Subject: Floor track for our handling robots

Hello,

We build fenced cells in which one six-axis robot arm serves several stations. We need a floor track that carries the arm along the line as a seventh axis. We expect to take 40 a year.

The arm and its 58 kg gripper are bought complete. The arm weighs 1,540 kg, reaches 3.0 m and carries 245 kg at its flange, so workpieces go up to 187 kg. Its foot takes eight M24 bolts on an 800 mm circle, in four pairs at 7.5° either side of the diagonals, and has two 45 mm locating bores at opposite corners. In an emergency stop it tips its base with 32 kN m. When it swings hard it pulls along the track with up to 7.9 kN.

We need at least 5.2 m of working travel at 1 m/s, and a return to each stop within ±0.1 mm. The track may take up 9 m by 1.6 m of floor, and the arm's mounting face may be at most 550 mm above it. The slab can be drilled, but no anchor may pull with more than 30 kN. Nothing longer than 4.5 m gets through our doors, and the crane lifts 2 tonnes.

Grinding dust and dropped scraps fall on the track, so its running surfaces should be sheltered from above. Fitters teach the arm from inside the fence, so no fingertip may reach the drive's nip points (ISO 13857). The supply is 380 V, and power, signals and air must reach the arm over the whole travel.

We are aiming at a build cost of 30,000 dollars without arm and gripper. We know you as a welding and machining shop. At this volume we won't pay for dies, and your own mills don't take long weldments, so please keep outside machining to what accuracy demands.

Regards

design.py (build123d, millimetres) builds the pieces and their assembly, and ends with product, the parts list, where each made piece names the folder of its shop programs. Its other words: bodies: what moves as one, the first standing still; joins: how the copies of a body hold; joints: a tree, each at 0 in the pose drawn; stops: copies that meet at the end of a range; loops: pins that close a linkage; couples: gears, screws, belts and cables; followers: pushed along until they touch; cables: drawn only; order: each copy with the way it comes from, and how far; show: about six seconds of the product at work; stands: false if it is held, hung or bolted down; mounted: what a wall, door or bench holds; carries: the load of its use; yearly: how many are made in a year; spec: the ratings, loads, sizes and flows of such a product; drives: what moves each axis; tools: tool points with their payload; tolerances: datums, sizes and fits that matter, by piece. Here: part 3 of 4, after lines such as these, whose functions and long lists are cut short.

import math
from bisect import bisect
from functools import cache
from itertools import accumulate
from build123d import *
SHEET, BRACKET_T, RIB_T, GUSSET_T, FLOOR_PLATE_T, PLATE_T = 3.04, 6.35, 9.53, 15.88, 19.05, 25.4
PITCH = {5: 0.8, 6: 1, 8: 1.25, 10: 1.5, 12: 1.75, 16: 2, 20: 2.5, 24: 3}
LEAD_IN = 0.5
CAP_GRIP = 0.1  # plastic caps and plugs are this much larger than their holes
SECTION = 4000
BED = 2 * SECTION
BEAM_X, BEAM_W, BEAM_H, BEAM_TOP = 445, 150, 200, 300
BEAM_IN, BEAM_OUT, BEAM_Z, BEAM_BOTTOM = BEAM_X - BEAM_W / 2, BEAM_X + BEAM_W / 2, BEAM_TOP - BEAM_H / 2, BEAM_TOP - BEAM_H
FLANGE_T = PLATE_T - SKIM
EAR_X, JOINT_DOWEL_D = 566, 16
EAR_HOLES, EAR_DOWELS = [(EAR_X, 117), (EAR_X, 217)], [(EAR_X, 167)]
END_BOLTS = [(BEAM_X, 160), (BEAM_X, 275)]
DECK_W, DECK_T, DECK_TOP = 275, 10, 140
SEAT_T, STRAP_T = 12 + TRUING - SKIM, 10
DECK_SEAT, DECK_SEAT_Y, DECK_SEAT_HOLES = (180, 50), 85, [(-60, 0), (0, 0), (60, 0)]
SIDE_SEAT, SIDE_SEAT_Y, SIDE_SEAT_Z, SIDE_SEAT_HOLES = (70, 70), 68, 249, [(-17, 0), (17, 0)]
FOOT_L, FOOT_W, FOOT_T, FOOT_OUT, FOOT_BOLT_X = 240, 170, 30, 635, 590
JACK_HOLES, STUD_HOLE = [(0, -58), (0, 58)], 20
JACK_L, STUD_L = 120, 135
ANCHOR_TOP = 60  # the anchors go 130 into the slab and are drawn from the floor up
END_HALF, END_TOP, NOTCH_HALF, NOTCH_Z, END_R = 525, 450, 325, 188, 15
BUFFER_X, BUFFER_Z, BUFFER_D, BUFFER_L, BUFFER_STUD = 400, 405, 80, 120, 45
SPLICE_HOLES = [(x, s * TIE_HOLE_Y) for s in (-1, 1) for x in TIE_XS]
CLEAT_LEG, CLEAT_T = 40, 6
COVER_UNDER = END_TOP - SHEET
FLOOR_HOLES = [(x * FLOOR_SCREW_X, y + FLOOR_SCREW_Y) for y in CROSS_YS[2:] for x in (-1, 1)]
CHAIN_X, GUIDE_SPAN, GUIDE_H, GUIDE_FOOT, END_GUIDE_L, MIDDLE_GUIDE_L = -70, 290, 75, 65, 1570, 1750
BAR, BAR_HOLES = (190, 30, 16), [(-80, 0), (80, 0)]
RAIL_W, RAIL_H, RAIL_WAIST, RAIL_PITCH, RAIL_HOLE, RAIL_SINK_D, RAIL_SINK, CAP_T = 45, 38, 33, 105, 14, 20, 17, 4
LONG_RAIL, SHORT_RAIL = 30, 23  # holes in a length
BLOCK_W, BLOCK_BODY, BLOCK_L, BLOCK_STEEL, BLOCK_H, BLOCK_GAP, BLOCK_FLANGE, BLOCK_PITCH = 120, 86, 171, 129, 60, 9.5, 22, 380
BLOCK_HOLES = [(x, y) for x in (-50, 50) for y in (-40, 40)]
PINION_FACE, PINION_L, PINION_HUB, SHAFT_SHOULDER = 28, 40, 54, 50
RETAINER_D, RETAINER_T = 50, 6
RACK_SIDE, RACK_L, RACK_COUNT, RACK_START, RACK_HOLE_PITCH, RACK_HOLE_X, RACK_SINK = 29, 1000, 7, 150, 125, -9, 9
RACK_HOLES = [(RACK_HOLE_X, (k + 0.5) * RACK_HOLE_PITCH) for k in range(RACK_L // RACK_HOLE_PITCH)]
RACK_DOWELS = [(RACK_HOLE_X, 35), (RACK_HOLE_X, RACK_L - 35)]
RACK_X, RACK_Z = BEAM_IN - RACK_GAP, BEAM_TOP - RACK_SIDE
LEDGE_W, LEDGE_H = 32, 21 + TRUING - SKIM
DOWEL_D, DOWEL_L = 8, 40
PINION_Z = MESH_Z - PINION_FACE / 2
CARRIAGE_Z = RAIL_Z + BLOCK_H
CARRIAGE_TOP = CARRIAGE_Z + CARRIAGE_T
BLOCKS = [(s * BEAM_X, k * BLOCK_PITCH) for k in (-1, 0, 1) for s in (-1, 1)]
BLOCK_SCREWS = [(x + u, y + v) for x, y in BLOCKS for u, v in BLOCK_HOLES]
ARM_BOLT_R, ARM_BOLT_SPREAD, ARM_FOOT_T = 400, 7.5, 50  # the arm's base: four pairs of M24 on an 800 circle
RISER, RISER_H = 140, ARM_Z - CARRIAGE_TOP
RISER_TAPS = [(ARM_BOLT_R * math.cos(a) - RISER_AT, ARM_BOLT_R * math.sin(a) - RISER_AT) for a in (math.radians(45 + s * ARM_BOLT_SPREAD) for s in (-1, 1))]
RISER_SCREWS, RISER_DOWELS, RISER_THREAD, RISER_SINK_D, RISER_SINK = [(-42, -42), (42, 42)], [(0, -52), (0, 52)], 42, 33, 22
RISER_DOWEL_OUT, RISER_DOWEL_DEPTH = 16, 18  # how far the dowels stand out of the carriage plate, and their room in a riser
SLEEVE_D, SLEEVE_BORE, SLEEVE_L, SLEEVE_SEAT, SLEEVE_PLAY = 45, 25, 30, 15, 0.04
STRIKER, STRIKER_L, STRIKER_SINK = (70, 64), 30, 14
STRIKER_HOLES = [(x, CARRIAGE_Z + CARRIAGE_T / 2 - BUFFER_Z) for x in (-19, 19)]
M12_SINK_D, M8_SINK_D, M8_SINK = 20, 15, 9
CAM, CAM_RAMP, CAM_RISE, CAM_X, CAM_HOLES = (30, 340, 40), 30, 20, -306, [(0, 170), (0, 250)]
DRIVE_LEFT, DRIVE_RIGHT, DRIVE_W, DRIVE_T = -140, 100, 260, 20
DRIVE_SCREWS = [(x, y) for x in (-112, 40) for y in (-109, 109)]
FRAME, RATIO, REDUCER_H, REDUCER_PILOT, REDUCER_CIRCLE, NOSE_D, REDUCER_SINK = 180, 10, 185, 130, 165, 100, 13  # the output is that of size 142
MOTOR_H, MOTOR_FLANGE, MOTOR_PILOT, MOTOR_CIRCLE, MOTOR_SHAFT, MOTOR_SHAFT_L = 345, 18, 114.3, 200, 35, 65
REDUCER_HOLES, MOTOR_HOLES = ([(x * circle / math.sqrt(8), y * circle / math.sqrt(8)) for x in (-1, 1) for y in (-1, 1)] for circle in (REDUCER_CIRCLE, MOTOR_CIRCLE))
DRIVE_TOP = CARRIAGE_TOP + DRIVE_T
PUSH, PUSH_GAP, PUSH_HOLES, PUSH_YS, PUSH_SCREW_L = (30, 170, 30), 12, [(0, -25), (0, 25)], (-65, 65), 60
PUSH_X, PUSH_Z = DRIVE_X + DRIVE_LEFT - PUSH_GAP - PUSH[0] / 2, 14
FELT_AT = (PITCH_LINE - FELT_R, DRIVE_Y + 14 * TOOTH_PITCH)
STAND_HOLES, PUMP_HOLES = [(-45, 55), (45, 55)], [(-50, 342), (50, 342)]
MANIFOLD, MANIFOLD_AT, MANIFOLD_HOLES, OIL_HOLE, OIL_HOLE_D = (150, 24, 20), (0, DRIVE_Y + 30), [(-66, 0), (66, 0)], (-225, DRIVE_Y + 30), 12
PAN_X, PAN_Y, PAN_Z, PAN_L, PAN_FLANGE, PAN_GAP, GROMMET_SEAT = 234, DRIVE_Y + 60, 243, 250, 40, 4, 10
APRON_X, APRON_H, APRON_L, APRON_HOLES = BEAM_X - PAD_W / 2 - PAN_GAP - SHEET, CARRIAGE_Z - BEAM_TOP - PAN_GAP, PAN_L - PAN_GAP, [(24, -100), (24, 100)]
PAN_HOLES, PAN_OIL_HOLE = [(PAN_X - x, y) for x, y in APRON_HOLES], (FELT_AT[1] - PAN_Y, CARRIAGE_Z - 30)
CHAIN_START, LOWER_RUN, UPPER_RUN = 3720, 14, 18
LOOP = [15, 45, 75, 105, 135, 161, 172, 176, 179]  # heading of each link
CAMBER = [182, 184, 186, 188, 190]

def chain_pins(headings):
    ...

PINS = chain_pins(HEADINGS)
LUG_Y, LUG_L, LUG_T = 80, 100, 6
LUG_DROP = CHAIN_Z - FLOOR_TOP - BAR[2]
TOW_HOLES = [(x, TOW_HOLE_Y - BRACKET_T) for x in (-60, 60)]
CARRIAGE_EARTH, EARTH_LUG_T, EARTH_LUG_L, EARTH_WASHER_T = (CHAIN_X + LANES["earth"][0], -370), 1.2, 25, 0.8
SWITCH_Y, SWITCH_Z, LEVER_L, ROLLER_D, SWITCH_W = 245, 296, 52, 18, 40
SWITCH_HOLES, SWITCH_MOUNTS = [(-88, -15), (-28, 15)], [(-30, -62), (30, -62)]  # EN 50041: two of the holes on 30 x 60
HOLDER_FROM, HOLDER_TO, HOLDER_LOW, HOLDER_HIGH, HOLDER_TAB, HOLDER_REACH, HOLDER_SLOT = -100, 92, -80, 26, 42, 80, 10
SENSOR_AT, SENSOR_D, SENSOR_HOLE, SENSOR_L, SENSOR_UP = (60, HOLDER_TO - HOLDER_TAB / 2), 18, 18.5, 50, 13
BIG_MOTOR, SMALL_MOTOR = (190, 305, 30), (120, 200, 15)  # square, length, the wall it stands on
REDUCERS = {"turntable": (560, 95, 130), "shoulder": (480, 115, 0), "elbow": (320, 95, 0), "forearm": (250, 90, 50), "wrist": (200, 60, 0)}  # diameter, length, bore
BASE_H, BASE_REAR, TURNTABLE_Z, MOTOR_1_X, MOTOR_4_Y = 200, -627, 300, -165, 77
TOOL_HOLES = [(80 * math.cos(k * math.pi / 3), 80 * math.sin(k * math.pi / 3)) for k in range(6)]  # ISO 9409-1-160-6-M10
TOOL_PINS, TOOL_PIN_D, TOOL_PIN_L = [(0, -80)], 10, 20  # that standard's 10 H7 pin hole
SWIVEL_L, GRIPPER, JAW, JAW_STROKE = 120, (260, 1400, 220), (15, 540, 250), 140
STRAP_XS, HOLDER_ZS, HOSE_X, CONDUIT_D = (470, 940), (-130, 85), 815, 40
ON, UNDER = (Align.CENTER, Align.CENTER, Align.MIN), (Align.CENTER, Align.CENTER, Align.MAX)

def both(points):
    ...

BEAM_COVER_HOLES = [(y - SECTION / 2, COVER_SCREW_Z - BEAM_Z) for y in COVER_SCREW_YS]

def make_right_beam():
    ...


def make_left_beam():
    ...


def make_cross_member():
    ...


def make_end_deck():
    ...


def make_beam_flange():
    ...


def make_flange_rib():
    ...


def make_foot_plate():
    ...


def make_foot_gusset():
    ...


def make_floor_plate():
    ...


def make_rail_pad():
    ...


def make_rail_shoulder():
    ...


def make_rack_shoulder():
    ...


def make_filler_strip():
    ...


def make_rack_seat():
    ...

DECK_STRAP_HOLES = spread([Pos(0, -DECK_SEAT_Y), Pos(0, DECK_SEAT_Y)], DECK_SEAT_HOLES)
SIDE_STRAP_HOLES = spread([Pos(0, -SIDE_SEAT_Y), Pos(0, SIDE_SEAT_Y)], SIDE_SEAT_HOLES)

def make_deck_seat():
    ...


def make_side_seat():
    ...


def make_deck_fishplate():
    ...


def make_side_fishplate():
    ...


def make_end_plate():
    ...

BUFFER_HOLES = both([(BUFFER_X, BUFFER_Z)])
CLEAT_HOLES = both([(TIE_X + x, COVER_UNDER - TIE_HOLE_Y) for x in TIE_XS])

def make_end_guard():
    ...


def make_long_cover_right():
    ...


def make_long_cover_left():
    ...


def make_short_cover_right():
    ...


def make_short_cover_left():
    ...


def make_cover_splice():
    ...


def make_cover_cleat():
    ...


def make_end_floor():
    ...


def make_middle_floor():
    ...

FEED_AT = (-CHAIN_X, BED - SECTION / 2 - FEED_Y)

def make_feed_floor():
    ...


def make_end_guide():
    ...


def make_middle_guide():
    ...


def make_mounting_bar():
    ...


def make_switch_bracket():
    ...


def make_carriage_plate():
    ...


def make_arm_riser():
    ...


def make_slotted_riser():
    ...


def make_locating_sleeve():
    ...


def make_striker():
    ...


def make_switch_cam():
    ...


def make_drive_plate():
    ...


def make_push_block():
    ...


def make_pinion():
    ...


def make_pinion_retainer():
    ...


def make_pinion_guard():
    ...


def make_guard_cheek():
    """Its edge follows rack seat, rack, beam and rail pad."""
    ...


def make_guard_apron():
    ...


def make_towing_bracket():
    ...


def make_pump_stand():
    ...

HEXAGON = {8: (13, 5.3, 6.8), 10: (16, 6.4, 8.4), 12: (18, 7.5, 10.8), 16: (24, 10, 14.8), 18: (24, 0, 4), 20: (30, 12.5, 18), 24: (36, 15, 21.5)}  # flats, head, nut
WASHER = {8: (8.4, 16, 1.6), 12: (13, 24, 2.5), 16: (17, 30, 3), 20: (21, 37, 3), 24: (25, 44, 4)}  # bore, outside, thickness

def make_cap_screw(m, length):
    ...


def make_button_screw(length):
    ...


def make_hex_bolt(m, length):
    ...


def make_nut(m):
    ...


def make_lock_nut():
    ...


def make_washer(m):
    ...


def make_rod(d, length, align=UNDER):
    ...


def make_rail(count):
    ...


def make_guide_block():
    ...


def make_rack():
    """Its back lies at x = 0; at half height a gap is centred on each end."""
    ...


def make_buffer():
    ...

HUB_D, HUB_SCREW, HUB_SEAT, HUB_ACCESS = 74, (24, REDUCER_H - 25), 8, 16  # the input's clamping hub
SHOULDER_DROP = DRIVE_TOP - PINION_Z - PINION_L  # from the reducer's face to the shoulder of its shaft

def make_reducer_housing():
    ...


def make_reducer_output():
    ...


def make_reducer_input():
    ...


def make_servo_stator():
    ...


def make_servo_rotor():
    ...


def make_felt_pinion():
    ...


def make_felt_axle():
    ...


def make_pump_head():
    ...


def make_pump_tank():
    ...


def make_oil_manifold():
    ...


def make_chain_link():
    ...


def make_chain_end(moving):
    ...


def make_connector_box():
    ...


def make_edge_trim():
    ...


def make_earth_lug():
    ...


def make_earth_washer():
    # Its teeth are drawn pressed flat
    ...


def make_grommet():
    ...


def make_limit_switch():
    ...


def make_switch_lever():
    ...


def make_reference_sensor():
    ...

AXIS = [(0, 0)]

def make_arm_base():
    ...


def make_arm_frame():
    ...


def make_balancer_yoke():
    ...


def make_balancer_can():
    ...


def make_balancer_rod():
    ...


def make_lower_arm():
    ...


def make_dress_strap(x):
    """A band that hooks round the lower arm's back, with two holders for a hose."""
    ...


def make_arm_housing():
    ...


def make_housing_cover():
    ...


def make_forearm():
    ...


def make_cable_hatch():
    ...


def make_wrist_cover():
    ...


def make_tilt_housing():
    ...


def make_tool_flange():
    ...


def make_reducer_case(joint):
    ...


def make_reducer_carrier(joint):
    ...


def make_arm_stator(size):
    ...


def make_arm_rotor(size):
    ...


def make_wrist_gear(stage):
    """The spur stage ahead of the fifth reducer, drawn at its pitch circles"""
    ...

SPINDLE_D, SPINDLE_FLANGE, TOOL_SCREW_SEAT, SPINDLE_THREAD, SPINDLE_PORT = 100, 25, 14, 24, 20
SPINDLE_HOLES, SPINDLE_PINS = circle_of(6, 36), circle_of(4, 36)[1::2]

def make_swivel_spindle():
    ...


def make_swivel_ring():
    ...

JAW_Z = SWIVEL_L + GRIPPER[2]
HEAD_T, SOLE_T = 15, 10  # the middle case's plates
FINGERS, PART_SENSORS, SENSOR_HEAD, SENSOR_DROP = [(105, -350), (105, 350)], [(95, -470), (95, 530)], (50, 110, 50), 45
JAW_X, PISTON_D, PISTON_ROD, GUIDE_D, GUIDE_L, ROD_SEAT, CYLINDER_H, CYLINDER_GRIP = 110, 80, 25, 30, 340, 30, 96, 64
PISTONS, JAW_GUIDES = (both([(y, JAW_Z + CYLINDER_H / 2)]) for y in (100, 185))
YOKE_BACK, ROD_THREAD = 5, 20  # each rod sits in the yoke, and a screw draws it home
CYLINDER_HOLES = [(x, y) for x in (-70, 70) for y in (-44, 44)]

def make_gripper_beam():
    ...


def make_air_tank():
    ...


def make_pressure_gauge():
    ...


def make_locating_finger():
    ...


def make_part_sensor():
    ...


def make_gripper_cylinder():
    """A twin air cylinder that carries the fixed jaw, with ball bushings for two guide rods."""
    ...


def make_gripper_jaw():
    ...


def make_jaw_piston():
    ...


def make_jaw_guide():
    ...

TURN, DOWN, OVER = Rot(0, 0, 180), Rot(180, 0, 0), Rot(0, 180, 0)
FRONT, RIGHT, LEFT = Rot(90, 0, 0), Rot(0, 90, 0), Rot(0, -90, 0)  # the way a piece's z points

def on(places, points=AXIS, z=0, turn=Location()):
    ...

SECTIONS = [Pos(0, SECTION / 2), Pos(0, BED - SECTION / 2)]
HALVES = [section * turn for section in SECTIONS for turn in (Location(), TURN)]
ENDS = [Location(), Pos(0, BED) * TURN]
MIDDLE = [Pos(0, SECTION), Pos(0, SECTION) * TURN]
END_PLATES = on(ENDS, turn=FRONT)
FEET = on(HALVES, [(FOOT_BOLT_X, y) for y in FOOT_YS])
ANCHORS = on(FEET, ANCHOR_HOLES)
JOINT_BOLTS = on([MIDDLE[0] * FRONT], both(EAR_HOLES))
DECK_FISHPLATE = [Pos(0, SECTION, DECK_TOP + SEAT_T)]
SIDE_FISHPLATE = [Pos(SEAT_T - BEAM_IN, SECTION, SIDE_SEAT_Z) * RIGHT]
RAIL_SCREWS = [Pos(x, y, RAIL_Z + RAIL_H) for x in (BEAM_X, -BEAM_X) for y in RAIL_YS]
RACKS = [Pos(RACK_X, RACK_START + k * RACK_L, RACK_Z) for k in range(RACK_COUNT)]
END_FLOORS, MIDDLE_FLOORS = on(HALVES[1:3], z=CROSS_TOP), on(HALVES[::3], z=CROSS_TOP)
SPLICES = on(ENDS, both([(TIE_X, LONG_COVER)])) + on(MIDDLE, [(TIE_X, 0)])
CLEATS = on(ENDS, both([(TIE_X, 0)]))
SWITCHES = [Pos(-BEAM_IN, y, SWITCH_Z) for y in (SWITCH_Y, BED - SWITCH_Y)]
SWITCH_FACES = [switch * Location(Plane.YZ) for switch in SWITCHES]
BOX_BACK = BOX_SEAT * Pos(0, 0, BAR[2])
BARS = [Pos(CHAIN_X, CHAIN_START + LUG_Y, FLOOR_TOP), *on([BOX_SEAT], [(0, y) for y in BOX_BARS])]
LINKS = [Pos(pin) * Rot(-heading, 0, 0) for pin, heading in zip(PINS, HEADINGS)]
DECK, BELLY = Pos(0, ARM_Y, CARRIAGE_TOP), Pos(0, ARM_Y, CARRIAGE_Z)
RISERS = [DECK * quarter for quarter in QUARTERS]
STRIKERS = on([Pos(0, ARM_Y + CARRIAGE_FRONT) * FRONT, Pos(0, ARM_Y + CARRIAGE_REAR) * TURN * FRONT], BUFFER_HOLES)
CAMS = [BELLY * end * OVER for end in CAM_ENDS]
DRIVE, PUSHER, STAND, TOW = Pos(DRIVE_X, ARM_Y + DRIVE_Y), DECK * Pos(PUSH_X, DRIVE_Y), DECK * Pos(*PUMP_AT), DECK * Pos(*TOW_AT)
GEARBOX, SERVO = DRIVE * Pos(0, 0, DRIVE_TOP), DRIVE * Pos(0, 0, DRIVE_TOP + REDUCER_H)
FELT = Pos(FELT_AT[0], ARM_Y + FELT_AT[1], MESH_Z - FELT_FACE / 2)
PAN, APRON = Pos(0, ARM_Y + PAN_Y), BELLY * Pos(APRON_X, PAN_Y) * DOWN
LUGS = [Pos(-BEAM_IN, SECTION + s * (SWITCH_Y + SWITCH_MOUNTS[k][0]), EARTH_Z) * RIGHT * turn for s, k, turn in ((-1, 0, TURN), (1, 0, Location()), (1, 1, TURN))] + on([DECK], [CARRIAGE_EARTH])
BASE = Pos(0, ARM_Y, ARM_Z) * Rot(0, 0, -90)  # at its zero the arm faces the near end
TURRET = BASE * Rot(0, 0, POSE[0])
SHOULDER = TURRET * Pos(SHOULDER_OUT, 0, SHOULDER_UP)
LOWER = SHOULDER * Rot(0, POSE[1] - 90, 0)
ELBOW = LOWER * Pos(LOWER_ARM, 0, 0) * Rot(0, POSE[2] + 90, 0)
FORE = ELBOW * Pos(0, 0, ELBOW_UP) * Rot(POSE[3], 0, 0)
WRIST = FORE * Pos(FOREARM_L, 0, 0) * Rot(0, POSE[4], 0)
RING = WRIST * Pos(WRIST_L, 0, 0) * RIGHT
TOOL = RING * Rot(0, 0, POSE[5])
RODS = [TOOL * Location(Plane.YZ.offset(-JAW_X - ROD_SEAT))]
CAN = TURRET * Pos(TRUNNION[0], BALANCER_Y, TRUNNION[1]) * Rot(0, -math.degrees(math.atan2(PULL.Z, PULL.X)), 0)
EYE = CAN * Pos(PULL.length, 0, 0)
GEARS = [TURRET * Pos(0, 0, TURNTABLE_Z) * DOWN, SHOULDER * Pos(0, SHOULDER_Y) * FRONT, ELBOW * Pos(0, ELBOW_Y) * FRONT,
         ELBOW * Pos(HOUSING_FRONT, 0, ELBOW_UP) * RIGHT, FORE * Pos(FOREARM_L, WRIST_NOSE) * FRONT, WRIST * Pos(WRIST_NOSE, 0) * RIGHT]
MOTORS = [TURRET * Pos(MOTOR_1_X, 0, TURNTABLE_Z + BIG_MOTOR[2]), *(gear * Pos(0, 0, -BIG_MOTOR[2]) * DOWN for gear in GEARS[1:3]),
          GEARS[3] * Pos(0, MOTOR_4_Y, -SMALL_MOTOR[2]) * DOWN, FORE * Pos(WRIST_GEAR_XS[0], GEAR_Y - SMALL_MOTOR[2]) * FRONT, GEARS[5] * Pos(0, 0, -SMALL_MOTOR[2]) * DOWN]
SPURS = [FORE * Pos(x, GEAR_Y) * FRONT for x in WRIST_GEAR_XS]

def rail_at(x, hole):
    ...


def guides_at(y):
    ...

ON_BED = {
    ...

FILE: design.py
    "Rack seat": on(SECTIONS, [(BEAM_IN, 0)], RACK_Z - LEDGE_H),
    "Deck seat": on(HALVES, [(0, DECK_SEAT_Y - SECTION / 2)], DECK_TOP),
    "Side seat": on(SECTIONS, [(-BEAM_IN, s * (SECTION / 2 - SIDE_SEAT_Y)) for s in (-1, 1)], SIDE_SEAT_Z, RIGHT),
    "Floor plate": FEET,
    "Anchor stud": on(ANCHORS, z=ANCHOR_TOP),
    "Anchor washer": on(ANCHORS, z=FLOOR_PLATE_T),
    "Anchor nut": on(ANCHORS, z=FLOOR_PLATE_T + WASHER[16][2]),
    "Foot stud": on(FEET, z=STUD_L + LEAD_IN),
    "Foot washer": on(FEET, z=BEAM_BOTTOM),
    "Foot nut": on(FEET, z=BEAM_BOTTOM + WASHER[16][2]),
    "Levelling bolt": on(FEET, JACK_HOLES, FLOOR_PLATE_T + JACK_L),
    "Levelling nut": on(FEET, JACK_HOLES, BEAM_BOTTOM),
    "Joint bolt": on(JOINT_BOLTS, z=FLANGE_T + WASHER[20][2]),
    "Joint washer": on(JOINT_BOLTS, z=FLANGE_T) + on(JOINT_BOLTS, z=-FLANGE_T, turn=DOWN),
    "Joint nut": on(JOINT_BOLTS, z=-FLANGE_T - WASHER[20][2], turn=DOWN),
    "Joint dowel": on([MIDDLE[0] * FRONT], both(EAR_DOWELS), -DOWEL_L / 2),
    "Deck fishplate": DECK_FISHPLATE,
    "Side fishplate": SIDE_FISHPLATE,
    "Fishplate screw": on(DECK_FISHPLATE, DECK_STRAP_HOLES, STRAP_T) + on(SIDE_FISHPLATE, SIDE_STRAP_HOLES, STRAP_T),
    "Long rail": [rail_at(BEAM_X, 0), rail_at(-BEAM_X, 2 * SHORT_RAIL)],
    "Short rail": [rail_at(BEAM_X, LONG_RAIL), rail_at(BEAM_X, LONG_RAIL + SHORT_RAIL), rail_at(-BEAM_X, 0), rail_at(-BEAM_X, SHORT_RAIL)],
    "Rail screw": on(RAIL_SCREWS, z=-RAIL_SINK),
    "Rail cap": RAIL_SCREWS,
    "Rack": RACKS,
    "Rack screw": on(RACKS, RACK_HOLES, RACK_SIDE - RACK_SINK),
    "Rack dowel": on(RACKS, RACK_DOWELS[:1], -DOWEL_L / 2),
    "End floor": END_FLOORS,
    "Middle floor": MIDDLE_FLOORS[:1],
    "Feed floor": MIDDLE_FLOORS[1:],
    "Edge trim": on(MIDDLE_FLOORS[1:], [FEED_AT]),
    "Floor screw": on(END_FLOORS + MIDDLE_FLOORS, FLOOR_HOLES, SHEET),
    "End guide": guides_at((SECTION - END_GUIDE_L) / 2),
    "Middle guide": guides_at((SECTION + MIDDLE_GUIDE_L) / 2),
    "Mounting bar": BARS,
    "Bar screw": on(BARS, BAR_HOLES, BAR[2] + LUG_T),
    "Chain fixed end": [Pos(PINS[0])],
    "Connector box": [BOX_BACK],
    "End plate": END_PLATES,
    "End washer": on(END_PLATES, both(END_BOLTS), PLATE_T),
    "End screw": on(END_PLATES, both(END_BOLTS), PLATE_T + WASHER[20][2]),
    "Buffer": on(END_PLATES, BUFFER_HOLES, 0, DOWN),
    "Buffer washer": on(END_PLATES, BUFFER_HOLES, PLATE_T),
    "Buffer nut": on(END_PLATES, BUFFER_HOLES, PLATE_T + WASHER[12][2]),
    "End guard": [Pos(0, BED + PLATE_T)],
    "Guard bolt": on(END_PLATES[1:], both(EAR_HOLES), PLATE_T + SHEET),
    "Cover cleat": on(CLEATS, z=COVER_UNDER, turn=OVER),
    "Cleat screw": on(END_PLATES, CLEAT_HOLES, -CLEAT_T, DOWN),
    "Long cover right": on(ENDS, [(BEAM_OUT + SHEET, 0)], END_TOP),
    "Long cover left": on(ENDS, [(-BEAM_OUT - SHEET, 0)], END_TOP),
    "Short cover right": on(MIDDLE, [(BEAM_OUT + SHEET, 0)], END_TOP),
    "Short cover left": on(MIDDLE, [(-BEAM_OUT - SHEET, 0)], END_TOP),
    "Cover splice": on(SPLICES, z=COVER_UNDER - BRACKET_T),
    "Cover top screw": on(SPLICES, SPLICE_HOLES, END_TOP) + on(CLEATS, SPLICE_HOLES[2:], END_TOP),
    "Cover side screw": on([half * Location(Plane.YZ) for half in on(HALVES, z=BEAM_Z)], BEAM_COVER_HOLES, BEAM_OUT + SHEET),
    "Switch bracket": SWITCHES,
    "Bracket washer": on(SWITCH_FACES, SWITCH_MOUNTS, BRACKET_T),
    "Bracket screw": on(SWITCH_FACES, SWITCH_MOUNTS, BRACKET_T + WASHER[8][2]),
    "Limit switch": on(SWITCHES, [(BRACKET_T, 0)]),
    "Switch screw": on(SWITCH_FACES, SWITCH_HOLES, BRACKET_T + SWITCH_W),
    "Reference sensor": on(SWITCHES[:1], [SENSOR_AT], HOLDER_HIGH),
    "Sensor nut": on(SWITCHES[:1], [SENSOR_AT], HOLDER_HIGH) + on(SWITCHES[:1], [SENSOR_AT], HOLDER_HIGH - BRACKET_T, DOWN),
}

ON_CARRIAGE = {
    "Carriage plate": [BELLY],
    "Guide block": on([BELLY], BLOCKS, -BLOCK_H),
    "Block screw": on([DECK], BLOCK_SCREWS),
    "Arm riser": RISERS[:3],
    "Slotted riser": RISERS[3:],
    "Riser dowel": on(RISERS, RISER_DOWELS, RISER_DOWEL_OUT - DOWEL_L),
    "Riser screw": on(RISERS, RISER_SCREWS, RISER_H - RISER_SINK),
    "Locating sleeve": on(RISERS[1::2], z=RISER_H - SLEEVE_SEAT),
    "Arm washer": on(RISERS, RISER_TAPS, RISER_H + ARM_FOOT_T),
    "Arm bolt": on(RISERS, RISER_TAPS, RISER_H + ARM_FOOT_T + WASHER[24][2]),
    "Striker": STRIKERS,
    "Striker screw": on(STRIKERS, STRIKER_HOLES, STRIKER_L - STRIKER_SINK),
    "Switch cam": CAMS,
    "Cam screw": on(CAMS, CAM_HOLES, CAM[2] - M8_SINK),
    "Drive plate": on([DRIVE], z=CARRIAGE_TOP),
    "Drive washer": on([DRIVE], DRIVE_SCREWS, DRIVE_TOP),
    "Drive screw": on([DRIVE], DRIVE_SCREWS, DRIVE_TOP + WASHER[12][2]),
    "Push block": [PUSHER],
    "Push block screw": on([PUSHER], PUSH_HOLES, PUSH[2]),
    "Push bolt": on([PUSHER], [(PUSH[0] / 2 + PUSH_GAP - PUSH_SCREW_L, y) for y in PUSH_YS], PUSH_Z, LEFT),
    "Push nut": on([PUSHER], [(-PUSH[0] / 2, y) for y in PUSH_YS], PUSH_Z, LEFT),
    "Reducer housing": [GEARBOX],
    "Reducer screw": on([GEARBOX], REDUCER_HOLES, REDUCER_SINK - DRIVE_T, DOWN),
    "Access plug": on([GEARBOX * FRONT], [HUB_SCREW], FRAME / 2),
    "Servo stator": [SERVO],
    "Servo screw": on([SERVO], MOTOR_HOLES, MOTOR_FLANGE),
    "Felt axle": on([BELLY], [FELT_AT]),
    "Oil manifold": on([BELLY], [MANIFOLD_AT], turn=DOWN),
    "Manifold screw": on([BELLY * Pos(*MANIFOLD_AT)], MANIFOLD_HOLES, -MANIFOLD[2], DOWN),
    "Pump stand": [STAND],
    "Pump head": [STAND],
    "Pump tank": [STAND],
    "Pump screw": on([STAND * FRONT], PUMP_HOLES, 4),
    "Towing bracket": [TOW],
    "Stand screw": on([STAND], STAND_HOLES, BRACKET_T) + on([TOW], TOW_HOLES, BRACKET_T),
    "Chain moving end": [Pos(PINS[-1])],
    "Towing screw": on([Pos(PINS[-1]) * Pos(0, LUG_Y)], BAR_HOLES, LUG_T - LUG_DROP),
    "Towing nut": on([Pos(PINS[-1]) * Pos(0, LUG_Y)], BAR_HOLES, -LUG_DROP - BRACKET_T, DOWN),
    "Pinion guard": [PAN],
    "Guard cheek": on([PAN], [(0, s * (PAN_L + SHEET) / 2) for s in (-1, 1)], turn=FRONT),
    "Guard apron": [APRON],
    "Guard screw": on([PAN], PAN_HOLES, CARRIAGE_Z - SHEET, DOWN) + on([APRON], APRON_HOLES, SHEET),
    "Grommet": on([PAN * Location(Plane.YZ)], [PAN_OIL_HOLE], PAN_X),
    "Arm base": [BASE],
    "Turntable reducer carrier": GEARS[:1],
}
ON_PINION = {
    "Reducer output": [GEARBOX],
    "Pinion": on([DRIVE], z=PINION_Z),
    "Pinion retainer": on([DRIVE], z=PINION_Z, turn=DOWN),
    "Pinion screw": on([DRIVE], z=PINION_Z - RETAINER_T, turn=DOWN),
}
IN_ARM = {
    "Arm frame": [TURRET], "Balancer yoke": [TURRET], "Balancer can": [CAN], "Balancer rod": [EYE],
    "Lower arm": [LOWER], "Lower dress strap": [LOWER], "Upper dress strap": [LOWER],
    "Arm housing": [ELBOW], "Housing cover": [ELBOW], "Forearm": [FORE], "Cable hatch": [FORE], "Wrist cover": [FORE, FORE * DOWN],
    "Tilt housing": [WRIST], "Tool flange": [TOOL],
    "Turntable reducer case": GEARS[:1], "Shoulder reducer case": GEARS[1:2], "Shoulder reducer carrier": GEARS[1:2],
    "Elbow reducer case": GEARS[2:3], "Elbow reducer carrier": GEARS[2:3], "Forearm reducer case": GEARS[3:4], "Forearm reducer carrier": GEARS[3:4],
    "Wrist reducer case": GEARS[4:], "Wrist reducer carrier": GEARS[4:],
    "Main motor stator": MOTORS[:3], "Main motor rotor": MOTORS[:3], "Wrist motor stator": MOTORS[3:], "Wrist motor rotor": MOTORS[3:],
    "Wrist pinion": SPURS[:1], "Wrist idler": SPURS[1:2], "Wrist wheel": SPURS[2:],
}
IN_BEAM = {"Gripper beam": [TOOL], "Air tank": [TOOL], "Pressure gauge": [TOOL], "Locating finger": on([TOOL], FINGERS, JAW_Z), "Part sensor": on([TOOL], PART_SENSORS, JAW_Z)}
ON_FLANGE = {
    "Swivel spindle": [TOOL],
    "Tool dowel": on([TOOL], TOOL_PINS, -TOOL_PIN_L / 2),
    "Tool screw": on([TOOL], TOOL_HOLES, TOOL_SCREW_SEAT),
    "Spindle dowel": on([TOOL], SPINDLE_PINS, SWIVEL_L - TOOL_PIN_L / 2),
    "Spindle screw": on([TOOL], SPINDLE_HOLES, SWIVEL_L + HEAD_T),
    "Gripper cylinder": [TOOL],
    "Cylinder screw": on([TOOL], CYLINDER_HOLES, JAW_Z + CYLINDER_GRIP),
}
PLACES = {**ON_BED, **ON_CARRIAGE, **ON_PINION, **IN_ARM, **IN_BEAM, **ON_FLANGE,
          "Reducer input": [GEARBOX], "Hub screw": on([GEARBOX * FRONT], [HUB_SCREW], HUB_SEAT), "Servo rotor": [SERVO], "Felt pinion": [FELT], "Switch lever": ON_BED["Limit switch"], "Chain link": LINKS,
          "Swivel ring": [RING], "Gripper jaw": [TOOL], "Jaw piston": on(RODS, PISTONS), "Jaw guide": on(RODS, JAW_GUIDES), "Yoke screw": on(RODS, PISTONS + JAW_GUIDES, -YOKE_BACK, DOWN),
          "Earth lug": LUGS, "Earth washer": on(LUGS, z=EARTH_LUG_T), "Earth screw": on(LUGS, z=EARTH_LUG_T + EARTH_WASHER_T)}


def placed(name, piece):
    return [place * piece for place in PLACES[name]]


if __name__ == "__main__":
    assembly = Compound(children=[
        *placed("Right beam", make_right_beam()),  # Right beam
        *placed("Left beam", make_left_beam()),  # Left beam
        *placed("Cross member", make_cross_member()),  # Cross member
        *placed("End deck", make_end_deck()),  # End deck
        *placed("Beam flange", make_beam_flange()),  # Beam flange
        *placed("Flange rib", make_flange_rib()),  # Flange rib
        *placed("Foot plate", make_foot_plate()),  # Foot plate
        *placed("Foot gusset", make_foot_gusset()),  # Foot gusset
        *placed("Rail pad", make_rail_pad()),  # Rail pad
        *placed("Rail shoulder", make_rail_shoulder()),  # Rail shoulder
        *placed("Rack shoulder", make_rack_shoulder()),  # Rack shoulder
        *placed("Filler strip", make_filler_strip()),  # Filler strip
        *placed("Rack seat", make_rack_seat()),  # Rack seat
        *placed("Deck seat", make_deck_seat()),  # Deck seat
        *placed("Side seat", make_side_seat()),  # Side seat
        *placed("Floor plate", make_floor_plate()),  # Floor plate
        *placed("Anchor stud", make_rod(16, ANCHOR_TOP)),  # Anchor stud
        *placed("Anchor washer", make_washer(16)),  # Anchor washer
        *placed("Anchor nut", make_nut(16)),  # Anchor nut
        *placed("Foot stud", make_rod(16, STUD_L)),  # Foot stud
        *placed("Foot washer", make_washer(16)),  # Foot washer
        *placed("Foot nut", make_nut(16)),  # Foot nut
        *placed("Levelling bolt", make_hex_bolt(20, JACK_L)),  # Levelling bolt
        *placed("Levelling nut", make_nut(20)),  # Levelling nut
        *placed("Joint bolt", make_hex_bolt(20, 80)),  # Joint bolt
        *placed("Joint washer", make_washer(20)),  # Joint washer
        *placed("Joint nut", make_nut(20)),  # Joint nut
        *placed("Joint dowel", make_rod(JOINT_DOWEL_D, DOWEL_L, ON)),  # Joint dowel
        *placed("Deck fishplate", make_deck_fishplate()),  # Deck fishplate
        *placed("Side fishplate", make_side_fishplate()),  # Side fishplate
        *placed("Fishplate screw", make_cap_screw(10, 25)),  # Fishplate screw
        *placed("Long rail", make_rail(LONG_RAIL)),  # Long rail
        *placed("Short rail", make_rail(SHORT_RAIL)),  # Short rail
        *placed("Rail screw", make_cap_screw(12, 35)),  # Rail screw
        *placed("Rail cap", make_rod(RAIL_SINK_D + CAP_GRIP, CAP_T)),  # Rail cap
        *placed("Rack", make_rack()),  # Rack
        *placed("Rack screw", make_cap_screw(8, 40)),  # Rack screw
        *placed("Rack dowel", make_rod(DOWEL_D, DOWEL_L, ON)),  # Rack dowel
        *placed("End floor", make_end_floor()),  # End floor
        *placed("Middle floor", make_middle_floor()),  # Middle floor
        *placed("Feed floor", make_feed_floor()),  # Feed floor
        *placed("Edge trim", make_edge_trim()),  # Edge trim
        *placed("Floor screw", make_button_screw(10)),  # Floor screw
        *placed("End guide", make_end_guide()),  # End guide
        *placed("Middle guide", make_middle_guide()),  # Middle guide
        *placed("Mounting bar", make_mounting_bar()),  # Mounting bar
        *placed("Bar screw", make_cap_screw(8, 20)),  # Bar screw
        *placed("Chain fixed end", make_chain_end(False)),  # Chain fixed end
        *placed("Connector box", make_connector_box()),  # Connector box
        *placed("End plate", make_end_plate()),  # End plate
        *placed("End washer", make_washer(20)),  # End washer
        *placed("End screw", make_cap_screw(20, 50)),  # End screw
        *placed("Buffer", make_buffer()),  # Buffer
        *placed("Buffer washer", make_washer(12)),  # Buffer washer
        *placed("Buffer nut", make_nut(12)),  # Buffer nut
        *placed("End guard", make_end_guard()),  # End guard
        *placed("Guard bolt", make_hex_bolt(20, 25)),  # Guard bolt
        *placed("Cover cleat", make_cover_cleat()),  # Cover cleat
        *placed("Cleat screw", make_cap_screw(6, 20)),  # Cleat screw
        *placed("Long cover right", make_long_cover_right()),  # Long cover right
        *placed("Long cover left", make_long_cover_left()),  # Long cover left
        *placed("Short cover right", make_short_cover_right()),  # Short cover right
        *placed("Short cover left", make_short_cover_left()),  # Short cover left
        *placed("Cover splice", make_cover_splice()),  # Cover splice
        *placed("Cover top screw", make_button_screw(10)),  # Cover top screw
        *placed("Cover side screw", make_button_screw(12)),  # Cover side screw
        *placed("Switch bracket", make_switch_bracket()),  # Switch bracket
        *placed("Bracket washer", make_washer(8)),  # Bracket washer
        *placed("Bracket screw", make_cap_screw(8, 16)),  # Bracket screw
        *placed("Limit switch", make_limit_switch()),  # Limit switch
        *placed("Switch screw", make_cap_screw(5, 45)),  # Switch screw
        *placed("Reference sensor", make_reference_sensor()),  # Reference sensor
        *placed("Sensor nut", make_nut(SENSOR_D)),  # Sensor nut
        *placed("Carriage plate", make_carriage_plate()),  # Carriage plate
        *placed("Guide block", make_guide_block()),  # Guide block
        *placed("Block screw", make_cap_screw(12, 50)),  # Block screw
        *placed("Arm riser", make_arm_riser()),  # Arm riser
        *placed("Slotted riser", make_slotted_riser()),  # Slotted riser
        *placed("Riser dowel", make_rod(DOWEL_D, DOWEL_L, ON)),  # Riser dowel
        *placed("Riser screw", make_cap_screw(20, 100)),  # Riser screw
        *placed("Locating sleeve", make_locating_sleeve()),  # Locating sleeve
        *placed("Arm washer", make_washer(24)),  # Arm washer
        *placed("Arm bolt", make_hex_bolt(24, 90)),  # Arm bolt
        *placed("Striker", make_striker()),  # Striker
        *placed("Striker screw", make_cap_screw(12, 35)),  # Striker screw
        *placed("Switch cam", make_switch_cam()),  # Switch cam
        *placed("Cam screw", make_cap_screw(8, 45)),  # Cam screw
        *placed("Drive plate", make_drive_plate()),  # Drive plate
        *placed("Drive washer", make_washer(12)),  # Drive washer
        *placed("Drive screw", make_cap_screw(12, 50)),  # Drive screw
        *placed("Push block", make_push_block()),  # Push block
        *placed("Push block screw", make_cap_screw(12, 50)),  # Push block screw
        *placed("Push bolt", make_hex_bolt(10, PUSH_SCREW_L)),  # Push bolt
        *placed("Push nut", make_nut(10)),  # Push nut
        *placed("Reducer housing", make_reducer_housing()),  # Reducer housing
        *placed("Reducer screw", make_cap_screw(12, 25)),  # Reducer screw
        *placed("Access plug", make_rod(HUB_ACCESS + CAP_GRIP, 2 * CAP_T)),  # Access plug
        *placed("Servo stator", make_servo_stator()),  # Servo stator
        *placed("Servo screw", make_cap_screw(12, 35)),  # Servo screw
        *placed("Felt axle", make_felt_axle()),  # Felt axle
        *placed("Oil manifold", make_oil_manifold()),  # Oil manifold
        *placed("Manifold screw", make_cap_screw(6, 30)),  # Manifold screw
        *placed("Pump stand", make_pump_stand()),  # Pump stand
        *placed("Pump head", make_pump_head()),  # Pump head
        *placed("Pump tank", make_pump_tank()),  # Pump tank
        *placed("Pump screw", make_cap_screw(6, 12)),  # Pump screw
        *placed("Towing bracket", make_towing_bracket()),  # Towing bracket
        *placed("Stand screw", make_cap_screw(10, 25)),  # Stand screw
        *placed("Chain moving end", make_chain_end(True)),  # Chain moving end
        *placed("Towing screw", make_cap_screw(8, 25)),  # Towing screw
        *placed("Towing nut", make_lock_nut()),  # Towing nut
        *placed("Pinion guard", make_pinion_guard()),  # Pinion guard
        *placed("Guard cheek", make_guard_cheek()),  # Guard cheek
        *placed("Guard apron", make_guard_apron()),  # Guard apron
        *placed("Guard screw", make_cap_screw(6, 12)),  # Guard screw
        *placed("Grommet", make_grommet()),  # Grommet
        *placed("Arm base", make_arm_base()),  # Arm base
        *placed("Turntable reducer carrier", make_reducer_carrier("turntable")),  # Turntable reducer carrier
        *placed("Reducer output", make_reducer_output()),  # Reducer output
        *placed("Pinion", make_pinion()),  # Pinion
        *placed("Pinion retainer", make_pinion_retainer()),  # Pinion retainer
        *placed("Pinion screw", make_cap_screw(12, 25)),  # Pinion screw
        *placed("Arm frame", make_arm_frame()),  # Arm frame
        *placed("Balancer yoke", make_balancer_yoke()),  # Balancer yoke
        *placed("Balancer can", make_balancer_can()),  # Balancer can
        *placed("Balancer rod", make_balancer_rod()),  # Balancer rod
        *placed("Lower arm", make_lower_arm()),  # Lower arm
        *placed("Lower dress strap", make_dress_strap(STRAP_XS[0])),  # Lower dress strap
        *placed("Upper dress strap", make_dress_strap(STRAP_XS[1])),  # Upper dress strap
        *placed("Arm housing", make_arm_housing()),  # Arm housing
        *placed("Housing cover", make_housing_cover()),  # Housing cover
        *placed("Forearm", make_forearm()),  # Forearm
        *placed("Cable hatch", make_cable_hatch()),  # Cable hatch
        *placed("Wrist cover", make_wrist_cover()),  # Wrist cover
        *placed("Tilt housing", make_tilt_housing()),  # Tilt housing
        *placed("Tool flange", make_tool_flange()),  # Tool flange
        *placed("Turntable reducer case", make_reducer_case("turntable")),  # Turntable reducer case
        *placed("Shoulder reducer case", make_reducer_case("shoulder")),  # Shoulder reducer case
        *placed("Shoulder reducer carrier", make_reducer_carrier("shoulder")),  # Shoulder reducer carrier
        *placed("Elbow reducer case", make_reducer_case("elbow")),  # Elbow reducer case
        *placed("Elbow reducer carrier", make_reducer_carrier("elbow")),  # Elbow reducer carrier
        *placed("Forearm reducer case", make_reducer_case("forearm")),  # Forearm reducer case
        *placed("Forearm reducer carrier", make_reducer_carrier("forearm")),  # Forearm reducer carrier
        *placed("Wrist reducer case", make_reducer_case("wrist")),  # Wrist reducer case
        *placed("Wrist reducer carrier", make_reducer_carrier("wrist")),  # Wrist reducer carrier
        *placed("Main motor stator", make_arm_stator(BIG_MOTOR)),  # Main motor stator
        *placed("Main motor rotor", make_arm_rotor(BIG_MOTOR)),  # Main motor rotor
        *placed("Wrist motor stator", make_arm_stator(SMALL_MOTOR)),  # Wrist motor stator
        *placed("Wrist motor rotor", make_arm_rotor(SMALL_MOTOR)),  # Wrist motor rotor
        *placed("Wrist pinion", make_wrist_gear(0)),  # Wrist pinion
        *placed("Wrist idler", make_wrist_gear(1)),  # Wrist idler
        *placed("Wrist wheel", make_wrist_gear(2)),  # Wrist wheel
        *placed("Reducer input", make_reducer_input()),  # Reducer input
        *placed("Hub screw", make_cap_screw(8, 25)),  # Hub screw
        *placed("Servo rotor", make_servo_rotor()),  # Servo rotor
        *placed("Felt pinion", make_felt_pinion()),  # Felt pinion
        *placed("Switch lever", make_switch_lever()),  # Switch lever
        *placed("Chain link", make_chain_link()),  # Chain link
        *placed("Swivel ring", make_swivel_ring()),  # Swivel ring
        *placed("Swivel spindle", make_swivel_spindle()),  # Swivel spindle
        *placed("Tool dowel", make_rod(TOOL_PIN_D, TOOL_PIN_L, ON)),  # Tool dowel
        *placed("Tool screw", make_cap_screw(10, 30)),  # Tool screw
        *placed("Spindle dowel", make_rod(TOOL_PIN_D, TOOL_PIN_L, ON)),  # Spindle dowel
        *placed("Spindle screw", make_cap_screw(12, 35)),  # Spindle screw
        *placed("Gripper beam", make_gripper_beam()),  # Gripper beam
        *placed("Air tank", make_air_tank()),  # Air tank
        *placed("Pressure gauge", make_pressure_gauge()),  # Pressure gauge
        *placed("Locating finger", make_locating_finger()),  # Locating finger
        *placed("Part sensor", make_part_sensor()),  # Part sensor
        *placed("Gripper cylinder", make_gripper_cylinder()),  # Gripper cylinder
        *placed("Gripper jaw", make_gripper_jaw()),  # Gripper jaw
        *placed("Jaw piston", make_jaw_piston()),  # Jaw piston
        *placed("Jaw guide", make_jaw_guide()),  # Jaw guide
        *placed("Yoke screw", make_cap_screw(10, 20)),  # Yoke screw
        *placed("Cylinder screw", make_cap_screw(8, 80)),  # Cylinder screw
        *placed("Earth lug", make_earth_lug()),  # Earth lug
        *placed("Earth washer", make_earth_washer()),  # Earth washer
        *placed("Earth screw", make_cap_screw(8, 10)),  # Earth screw
    ])


# ---------------------------------------------------------------- the product
def all_of(*pieces):
    return [f"{piece}-{k + 1}" for piece in pieces for k in range(len(PLACES[piece]))]


def share(piece, k, of=2):
    """The k-th share of a piece's copies: one bed section's, or one end's."""
    names = all_of(piece)
    return names[k * len(names) // of:(k + 1) * len(names) // of]


def place_of(copy):
    piece, _, number = copy.rpartition("-")
    return PLACES[piece][int(number) - 1]


def point(place, *local):
    return list((place * Pos(*local or (0, 0, 0))).position)


def way(place, *local):
    return [round(v, 6) + 0.0 for v in ((place * Pos(*local or (0, 0, 1))).position - place.position).normalized()]


def outward(copy):
    return math.copysign(1, place_of(copy).position.X)


def lying_on(copy, *pieces):
    """The length of rail or rack on which a copy lies."""
    here = place_of(copy).position
    before = [name for name in all_of(*pieces) if place_of(name).position.Y < here.Y and place_of(name).position.X * here.X > 0]
    return max(before, key=lambda name: place_of(name).position.Y)


def welds(piece, onto):
    names = all_of(piece)
    return [[name, onto[k * len(onto) // len(names)], "weld"] for k, name in enumerate(names)]


def put(names, source=(0, 0, 1), travel=500):
    return {"put": names, "from": list(source), "travel": travel}


def under_rack(name):
    return {"put": [name], "path": [[-10, 0, 0], [0, 0, 500]]}


def fit(*lots, travel=30):
    """Steps that bring each lot of fasteners in along its own axis."""
    steps = []
    for lot in lots:
        ways = {}
        for name in all_of(lot) if isinstance(lot, str) else lot:
            ways.setdefault(tuple(way(place_of(name))), []).append(name)
        steps += [put(names, source, travel) for source, names in ways.items()]
    return steps


def made(finish, material, *names):
    return {name: {"folder": name.lower().replace(" ", "_"), "material": material, "finish": finish} for name in names}


def unit(bought, material, finish, kg, **more):
    return {"bought": bought, "material": material, "finish": finish, "grams": round(1000 * kg), **more}


def tapped(m, points, start, end):
    return [{"male": False, "d": m, "pitch": PITCH[m], "from": [x, y, start], "to": [x, y, end]} for x, y in points]


def threaded(m, pitch, start, end, male=True):
    return [{"male": male, "d": m, "pitch": pitch, "from": [0, 0, start], "to": [0, 0, end]}]


CREAM, WHITE, BLACK, S235 = "#e6dfc6 paint", "#d9d9dc paint", "#1d1d20 paint", "mild steel S235"
GUIDE = "profile rail and carriage 45, long flanged, preloaded, 94.5 kN"
CHAIN = "energy chain 200 x 64, pitch 90, bend radius 150, pre-cambered, self-supporting over 3.5 m, with separators and pivoting end brackets"
SERVO_MOTOR = "AC servo motor 3 kW 380 V, 180 frame, 14.3 N m to 2000 rpm and 9.5 N m at 3000, with 24 V 25 N m brake and multi-turn encoder"
PLANETARY = "planetary reducer 142 in a housing for 180 frame motors, 10 to 1, 5 arcmin, long output bearing, splined shaft DIN 5480 W40"
FELT_SET = "felt lubricating pinion module 3, 18 teeth, left hand, with axle"
PUMP = "electric oil lubricator 24 V 20 W, 1.4 litres, with level switch"
LIMIT = "roller lever limit switch EN 50041, 24 V 3 A, two positive-break contacts, IP67"
ARM = "six-axis industrial arm 245 kg, 3.0 m, with braked servo motors and cycloidal reducers"
SWIVEL = "robot swivel ISO 9409-1-160 with one air way, a 24 V slip ring and stop bar"
CLAMP = "gripper beam 1400 with air tank, 24 V valves and part sensors"
CYLINDER = "guided twin air cylinder 80 x 140, 6 bar, with hardened guide rods in ball bushings, check valves and rubber-faced jaw plates"
STANDARD = {
    "ISO4762 M5x45": ["Switch screw"], "ISO4762 M6x12": ["Pump screw", "Guard screw"], "ISO4762 M6x20": ["Cleat screw"], "ISO4762 M6x30": ["Manifold screw"],
    "ISO4762 M8x10": ["Earth screw"], "ISO4762 M8x16": ["Bracket screw"], "ISO4762 M8x20": ["Bar screw"], "ISO4762 M8x25": ["Hub screw", "Towing screw"],
    "ISO4762 M8x80": ["Cylinder screw"], "ISO4762 M8x40": ["Rack screw"], "ISO4762 M8x45": ["Cam screw"],
    "ISO4762 M10x20": ["Yoke screw"], "ISO4762 M10x25": ["Fishplate screw", "Stand screw"], "ISO4762 M10x30": ["Tool screw"],
    "ISO4762 M12x25": ["Reducer screw", "Pinion screw"], "ISO4762 M12x35": ["Rail screw", "Servo screw", "Striker screw", "Spindle screw"],
    "ISO4762 M12x50": ["Block screw", "Drive screw", "Push block screw"],
    "ISO4762 M20x50": ["End screw"], "ISO4762 M20x100": ["Riser screw"], "ISO7380 M6x10": ["Floor screw", "Cover top screw"], "ISO7380 M6x12": ["Cover side screw"],
    f"ISO4017 M10x{PUSH_SCREW_L}": ["Push bolt"], "ISO4017 M20x25": ["Guard bolt"], "ISO4017 M20x80": ["Joint bolt"], f"ISO4017 M20x{JACK_L}": ["Levelling bolt"], "ISO4017 M24x90": ["Arm bolt"],
    "ISO4032 M10": ["Push nut"], "ISO4032 M12": ["Buffer nut"], "ISO4032 M16": ["Anchor nut", "Foot nut"], "ISO7040 M8": ["Towing nut"], "ISO4032 M20": ["Levelling nut", "Joint nut"],
    "ISO7089 M8": ["Bracket washer"], "ISO7089 M12": ["Buffer washer", "Drive washer"], "ISO7089 M16": ["Anchor washer", "Foot washer"],
    "ISO7089 M20": ["Joint washer", "End washer"], "ISO7089 M24": ["Arm washer"],
    f"ROD M16x{STUD_L}": ["Foot stud"], f"ISO2338 {DOWEL_D}x{DOWEL_L}": ["Rack dowel", "Riser dowel"],
    f"ISO2338 {JOINT_DOWEL_D}x{DOWEL_L}": ["Joint dowel"], f"ISO2338 {TOOL_PIN_D}x{TOOL_PIN_L}": ["Tool dowel", "Spindle dowel"],
}
PLATING = {"Anchor": "#a8894a zinc steel", "Buffer": "zinc steel", "Cover": "zinc steel", "Floor": "zinc steel"}
PIECES = {
    **made(CREAM, S235, "Right beam", "Left beam", "Cross member", "End deck", "Beam flange", "Flange rib", "Foot plate", "Foot gusset", "Rack seat", "Filler strip", "Deck fishplate", "Side fishplate",
           "End floor", "Middle floor", "Feed floor", "End guide", "Middle guide", "Mounting bar", "End guard", "Cover cleat", "Cover splice",
           "Long cover right", "Long cover left", "Short cover right", "Short cover left", "Switch bracket", "Carriage plate", "Arm riser", "Slotted riser", "Striker", "Push block", "Towing bracket", "Pinion guard", "Guard cheek", "Guard apron"),
    **made(CREAM, "structural steel S355", "End plate", "Pump stand"),
    **made("#6f6a3a oiled steel", S235, "Rail pad", "Rail shoulder", "Rack shoulder", "Deck seat", "Side seat"),
    **made("#2c2a2a paint", S235, "Floor plate"),
    **made("blackened steel", "steel C45", "Drive plate", "Switch cam", "Locating sleeve", "Pinion retainer"),
    **{name: {"bought": size, "finish": PLATING.get(name.split()[0], "blackened steel")} for size, names in STANDARD.items() for name in names},
    "Anchor stud": unit("chemical anchor stud M16, bonded into the slab, 30 kN in tension", "steel", PLATING["Anchor"], 0.095, threads=threaded(16, PITCH[16], 0, -ANCHOR_TOP)),
    "Long rail": unit(GUIDE, "bearing steel", "#3a3c3c steel", 32.8),
    "Short rail": unit(GUIDE, "bearing steel", "#3a3c3c steel", 25.1),
    "Guide block": unit(GUIDE, "bearing steel", "ground steel", 3.7, threads=tapped(12, BLOCK_HOLES, BLOCK_H, BLOCK_H - BLOCK_FLANGE)),
    "Rail cap": unit("rail hole cap C12", "acetal (POM)", "black plastic", 0.002),
    "Rack": unit("helical rack module 3, 29 x 29 x 1000, hardened and ground, quality 6", "steel C45", "blackened steel", 5.7),
    "Buffer": unit("cellular polyurethane rubber buffer 80 x 120, stud M12, 1125 J at 1 m/s, 30 kN at 82 mm", "rubber", "#c4303c rubber", 0.6, threads=threaded(12, PITCH[12], 0, -BUFFER_STUD)),
    "Chain link": unit(CHAIN, "PA6-GF30", "black plastic", 0.4),
    "Chain fixed end": unit(CHAIN, "PA6-GF30", "black plastic", 0.4),
    "Chain moving end": unit(CHAIN, "PA6-GF30", "black plastic", 0.4),
    "Connector box": unit("terminal box 500 x 190 x 90 with glands, earth bar, air coupling and four keyed sockets 500 V 35 A, IP65", "aluminium", CREAM, 5),
    "Edge trim": unit("rubber edge trim for 3 mm sheet", "rubber EPDM", "black rubber", 0.03),
    "Earth lug": unit("ring terminal M8 for 10 mm2", "copper", "tin", 0.007),
    "Earth washer": unit("toothed lock washer DIN 6798 A 8.4", "steel", "zinc steel", 0.001),
    "Grommet": unit("rubber grommet for a 10 hole in 3 mm sheet", "rubber NBR", "black rubber", 0.001),
    "Limit switch": unit(LIMIT, "zinc", "light grey paint", 0.25),
    "Switch lever": unit(LIMIT, "stainless steel 304", "stainless steel", 0.04),
    "Reference sensor": unit("inductive sensor M18 x 1, 8 mm, 24 V", "brass", "black plastic", 0.06, threads=threaded(SENSOR_D, 1, SENSOR_UP, SENSOR_UP - SENSOR_L)),
    "Sensor nut": unit("sensor lock nut M18 x 1", "brass", "nickel", 0.008, threads=threaded(SENSOR_D, 1, 0, HEXAGON[SENSOR_D][2], False)),
    "Servo stator": unit(SERVO_MOTOR, "aluminium", "#383c42 paint", 19),
    "Servo rotor": unit(SERVO_MOTOR, "steel", "steel", 6),
    "Reducer housing": unit(PLANETARY, "steel", "#161d3a paint", 24, threads=tapped(12, MOTOR_HOLES, REDUCER_H, REDUCER_H - 24) + tapped(12, REDUCER_HOLES, 0, 24)),
    "Reducer output": unit(PLANETARY, "steel", "steel", 9, threads=tapped(12, AXIS, 1 - SHOULDER_DROP - PINION_L, 31 - SHOULDER_DROP - PINION_L)),
    "Reducer input": unit(PLANETARY, "steel", "steel", 1.9, threads=[{"male": False, "d": 8, "pitch": PITCH[8], "from": point(FRONT, *HUB_SCREW, -1), "to": point(FRONT, *HUB_SCREW, -24)}]),
    "Access plug": unit("push-in plug 16", "LDPE", "black plastic", 0.002),
    "Pinion": unit("helical pinion module 3, 20 teeth, left hand, case-hardened and ground, quality 6, bore DIN 5480 N40", "case-hardening steel 16MnCr5", "ground steel", 0.56),
    "Felt pinion": unit(FELT_SET, "felt", "grey felt", 0.03),
    "Felt axle": unit(FELT_SET, "steel", "zinc steel", 0.3, threads=threaded(10, PITCH[10], 0, 15)),
    "Pump head": unit(PUMP, "ABS", "#e2a92c plastic", 2),
    "Pump tank": unit(PUMP, "PC", "#3a3024 plastic", 1.5),
    "Oil manifold": unit("oil metering distributor, 7 outlets", "brass", "brass", 0.5),
    **{name: unit(ARM, "ductile iron", WHITE, kg) for name, kg in (("Arm base", 190), ("Arm frame", 277), ("Balancer can", 150), ("Lower arm", 190), ("Arm housing", 95), ("Forearm", 105), ("Tilt housing", 20))},
    **{name: unit(ARM, "aluminium", WHITE, kg) for name, kg in (("Housing cover", 3), ("Wrist cover", 3.4), ("Main motor stator", 24), ("Wrist motor stator", 7.5))},
    **{name: unit(ARM, "steel", "steel", kg) for name, kg in (("Balancer rod", 18), ("Main motor rotor", 7), ("Wrist motor rotor", 1.9), ("Wrist pinion", 0.5), ("Wrist idler", 2.5), ("Wrist wheel", 4))},
    **{name: unit(ARM, "PA6", "black plastic", kg) for name, kg in (("Lower dress strap", 1.4), ("Upper dress strap", 1.2), ("Cable hatch", 0.3))},
    **{f"{joint} reducer case": unit(ARM, "steel", WHITE, kg) for joint, kg in (("Turntable", 55), ("Shoulder", 48), ("Elbow", 19), ("Forearm", 10), ("Wrist", 4.5))},
    **{f"{joint} reducer carrier": unit(ARM, "steel", "steel", kg) for joint, kg in (("Turntable", 70), ("Shoulder", 62), ("Elbow", 26), ("Forearm", 13), ("Wrist", 6.5))},
    "Balancer yoke": unit(ARM, "steel", BLACK, 30),
    "Tool flange": unit(ARM, "steel", "blackened steel", 4.4, threads=tapped(10, TOOL_HOLES, 0, -20)),

    "Swivel spindle": unit(SWIVEL, "aluminium 7075-T6", BLACK, 4, threads=tapped(12, SPINDLE_HOLES, SWIVEL_L, SWIVEL_L - SPINDLE_THREAD)),
    "Swivel ring": unit(SWIVEL, "aluminium", "aluminium", 2.4),
    "Gripper beam": unit(CLAMP, "aluminium", CREAM, 17, threads=tapped(8, CYLINDER_HOLES, JAW_Z, JAW_Z - 22)),
    **{name: unit(CLAMP, "aluminium", "aluminium", kg) for name, kg in (("Air tank", 1), ("Pressure gauge", 0.1), ("Locating finger", 0.3), ("Part sensor", 0.3))},
    **{name: unit(CYLINDER, "aluminium", "aluminium", kg) for name, kg in (("Gripper cylinder", 18), ("Gripper jaw", 6.5))},
    **{name: unit(CYLINDER, "hardened shaft steel", "ground steel", kg, threads=tapped(10, AXIS, 0, ROD_THREAD)) for name, kg in (("Jaw piston", 1.6), ("Jaw guide", 1.9))},
}

PIECES["Foot plate"]["threads"] = tapped(20, JACK_HOLES, FOOT_T, 0)
PIECES["Floor plate"]["threads"] = tapped(16, AXIS, FLOOR_PLATE_T, 0)

# MAG fillet welds; chain guides and mounting bars are stitch-welded. Screws on carriage, drive, pinion, gripper and buffers are set with thread locker.
# Each welded section is straightened to 2 mm, and goes out to be stress-relieved and gantry-milled. Its rail pads, rack seat, shoulders,
# fishplate seats and flange faces are then ground in one set-up, and its holes are drilled from them.
BEAMS = ["Right beam-1", "Left beam-1", "Left beam-2", "Right beam-2"]  # each section as seen from its free end
JOINS = [
    *(join for piece in ("Cross member", "End deck") for beams in (BEAMS[::2], BEAMS[1::2]) for join in welds(piece, beams)),
    *(join for piece in ("Beam flange", "Flange rib", "Foot plate", "Foot gusset", "Rail pad") for join in welds(piece, BEAMS)),
    *welds("Flange rib", all_of("Beam flange")), *welds("Foot gusset", all_of("Foot plate")),
    *welds("Rail shoulder", all_of("Rail pad")[::2]), *welds("Rack shoulder", BEAMS[::2]), *welds("Filler strip", all_of("Rack shoulder")),
    *welds("Rack seat", BEAMS[::2]), *welds("Side seat", BEAMS[1::2]), *welds("Deck seat", all_of("End deck")),
    *welds("End guide", ["End floor-1"]), *welds("Middle guide", ["Middle floor-1"]), *welds("Mounting bar", ["Middle floor-1", BEAMS[3], BEAMS[3]]),
    *welds("Guard cheek", ["Pinion guard-1"]),
    *([cap, lying_on(cap, "Long rail", "Short rail"), "press"] for cap in all_of("Rail cap")),
    *([dowel, f"Rack seat-{math.ceil(place_of(dowel).position.Y / SECTION)}", "press"] for dowel in all_of("Rack dowel")),
    *([dowel, "Carriage plate-1", "press"] for dowel in all_of("Riser dowel")),
    *([f"Joint dowel-{dowel}", f"Beam flange-{flange}", "press"] for dowel, flange in ((1, 3), (1, 8), (2, 2), (2, 5))),
    ["Pinion-1", "Reducer output-1", "press"],
    ["Reducer input-1", "Servo rotor-1", "clamp"], ["Access plug-1", "Reducer housing-1", "press"],
]

LINK_BODIES = [f"link {k + 1}" for k in range(len(LINKS))]
ARM_BODIES = ["carriage", "frame", "lower arm", "arm housing", "forearm", "wrist", "flange"]
STATORS, ROTORS = all_of("Main motor stator", "Wrist motor stator"), all_of("Main motor rotor", "Wrist motor rotor")
CARRIERS = all_of(*(f"{joint.capitalize()} reducer carrier" for joint in REDUCERS))
EARTH_POINT = ["Earth lug", "Earth washer", "Earth screw"]
BODIES = {
    "bed": all_of(*ON_BED) + [name for piece in EARTH_POINT for name in all_of(piece)[:-1]],
    "carriage": all_of(*ON_CARRIAGE) + [all_of(piece)[-1] for piece in EARTH_POINT],
    "pinion": all_of(*ON_PINION),
    "track rotor": ["Servo rotor-1", "Reducer input-1", "Hub screw-1"],
    "felt pinion": ["Felt pinion-1"],
    "near lever": ["Switch lever-1"],
    "far lever": ["Switch lever-2"],
    "frame": all_of("Arm frame", "Balancer yoke", "Turntable reducer case", "Shoulder reducer case") + STATORS[:2],
    "lower arm": all_of("Lower arm", "Lower dress strap", "Upper dress strap") + CARRIERS[1:3],
    "arm housing": all_of("Arm housing", "Housing cover", "Elbow reducer case", "Forearm reducer case") + STATORS[2:4],
    "forearm": all_of("Forearm", "Cable hatch", "Wrist cover") + ["Wrist reducer case-1", CARRIERS[3], STATORS[4]],
    "wrist": ["Tilt housing-1", "Wrist reducer case-2", "Swivel ring-1", CARRIERS[4], STATORS[5]],
    "flange": all_of("Tool flange", *ON_FLANGE, *IN_BEAM) + CARRIERS[5:],
    "jaw": all_of("Gripper jaw", "Jaw piston", "Jaw guide", "Yoke screw"),
    "balancer": ["Balancer can-1"],
    "balancer rod": ["Balancer rod-1"],
    **{f"rotor {k + 1}": [rotor] + ["Wrist pinion-1"] * (k == 4) for k, rotor in enumerate(ROTORS)},
    "wrist idler": ["Wrist idler-1"],
    "wrist wheel": ["Wrist wheel-1"],
    **{name: [link] for name, link in zip(LINK_BODIES, all_of("Chain link"))},
}


def joint(name, kind, base, moves, place, axis=(0, 0, 1), **more):
    return {"name": name, "type": kind, "on": base, "moves": moves, "at": point(place), "axis": way(place, *axis), **more}


def chain_headings(rolled):
    """The heading of each link once the loop has rolled on by so many links."""
    whole = int(rolled)
    headings = [0] * (LOWER_RUN + whole) + LOOP + [180] * (UPPER_RUN - whole)
    return [b + (a - b) * (rolled - whole) for a, b in zip([0] + headings, headings)] + CAMBER


def chain_bends(rolled):
    headings = chain_headings(rolled)
    return [b - a for a, b in zip([0] + headings, headings)]


def chain_travel(rolled):
    """How far the carriage has run by then; the cambered links swing as one."""
    pin = chain_pins(chain_headings(rolled))[-1 - len(CAMBER)]
    chord = (PINS[-1] - PINS[-1 - len(CAMBER)]).length
    return pin.Y + math.sqrt(chord ** 2 - (pin.Z - PINS[-1].Z) ** 2) - PINS[-1].Y


ARM_AXES = [(TURRET * Pos(0, 0, BASE_H), (0, 0, 1)), (SHOULDER, (0, 1, 0)), (ELBOW, (0, 1, 0)), (GEARS[3], (0, 0, 1)), (WRIST, (0, 1, 0)), (TOOL, (0, 0, 1))]
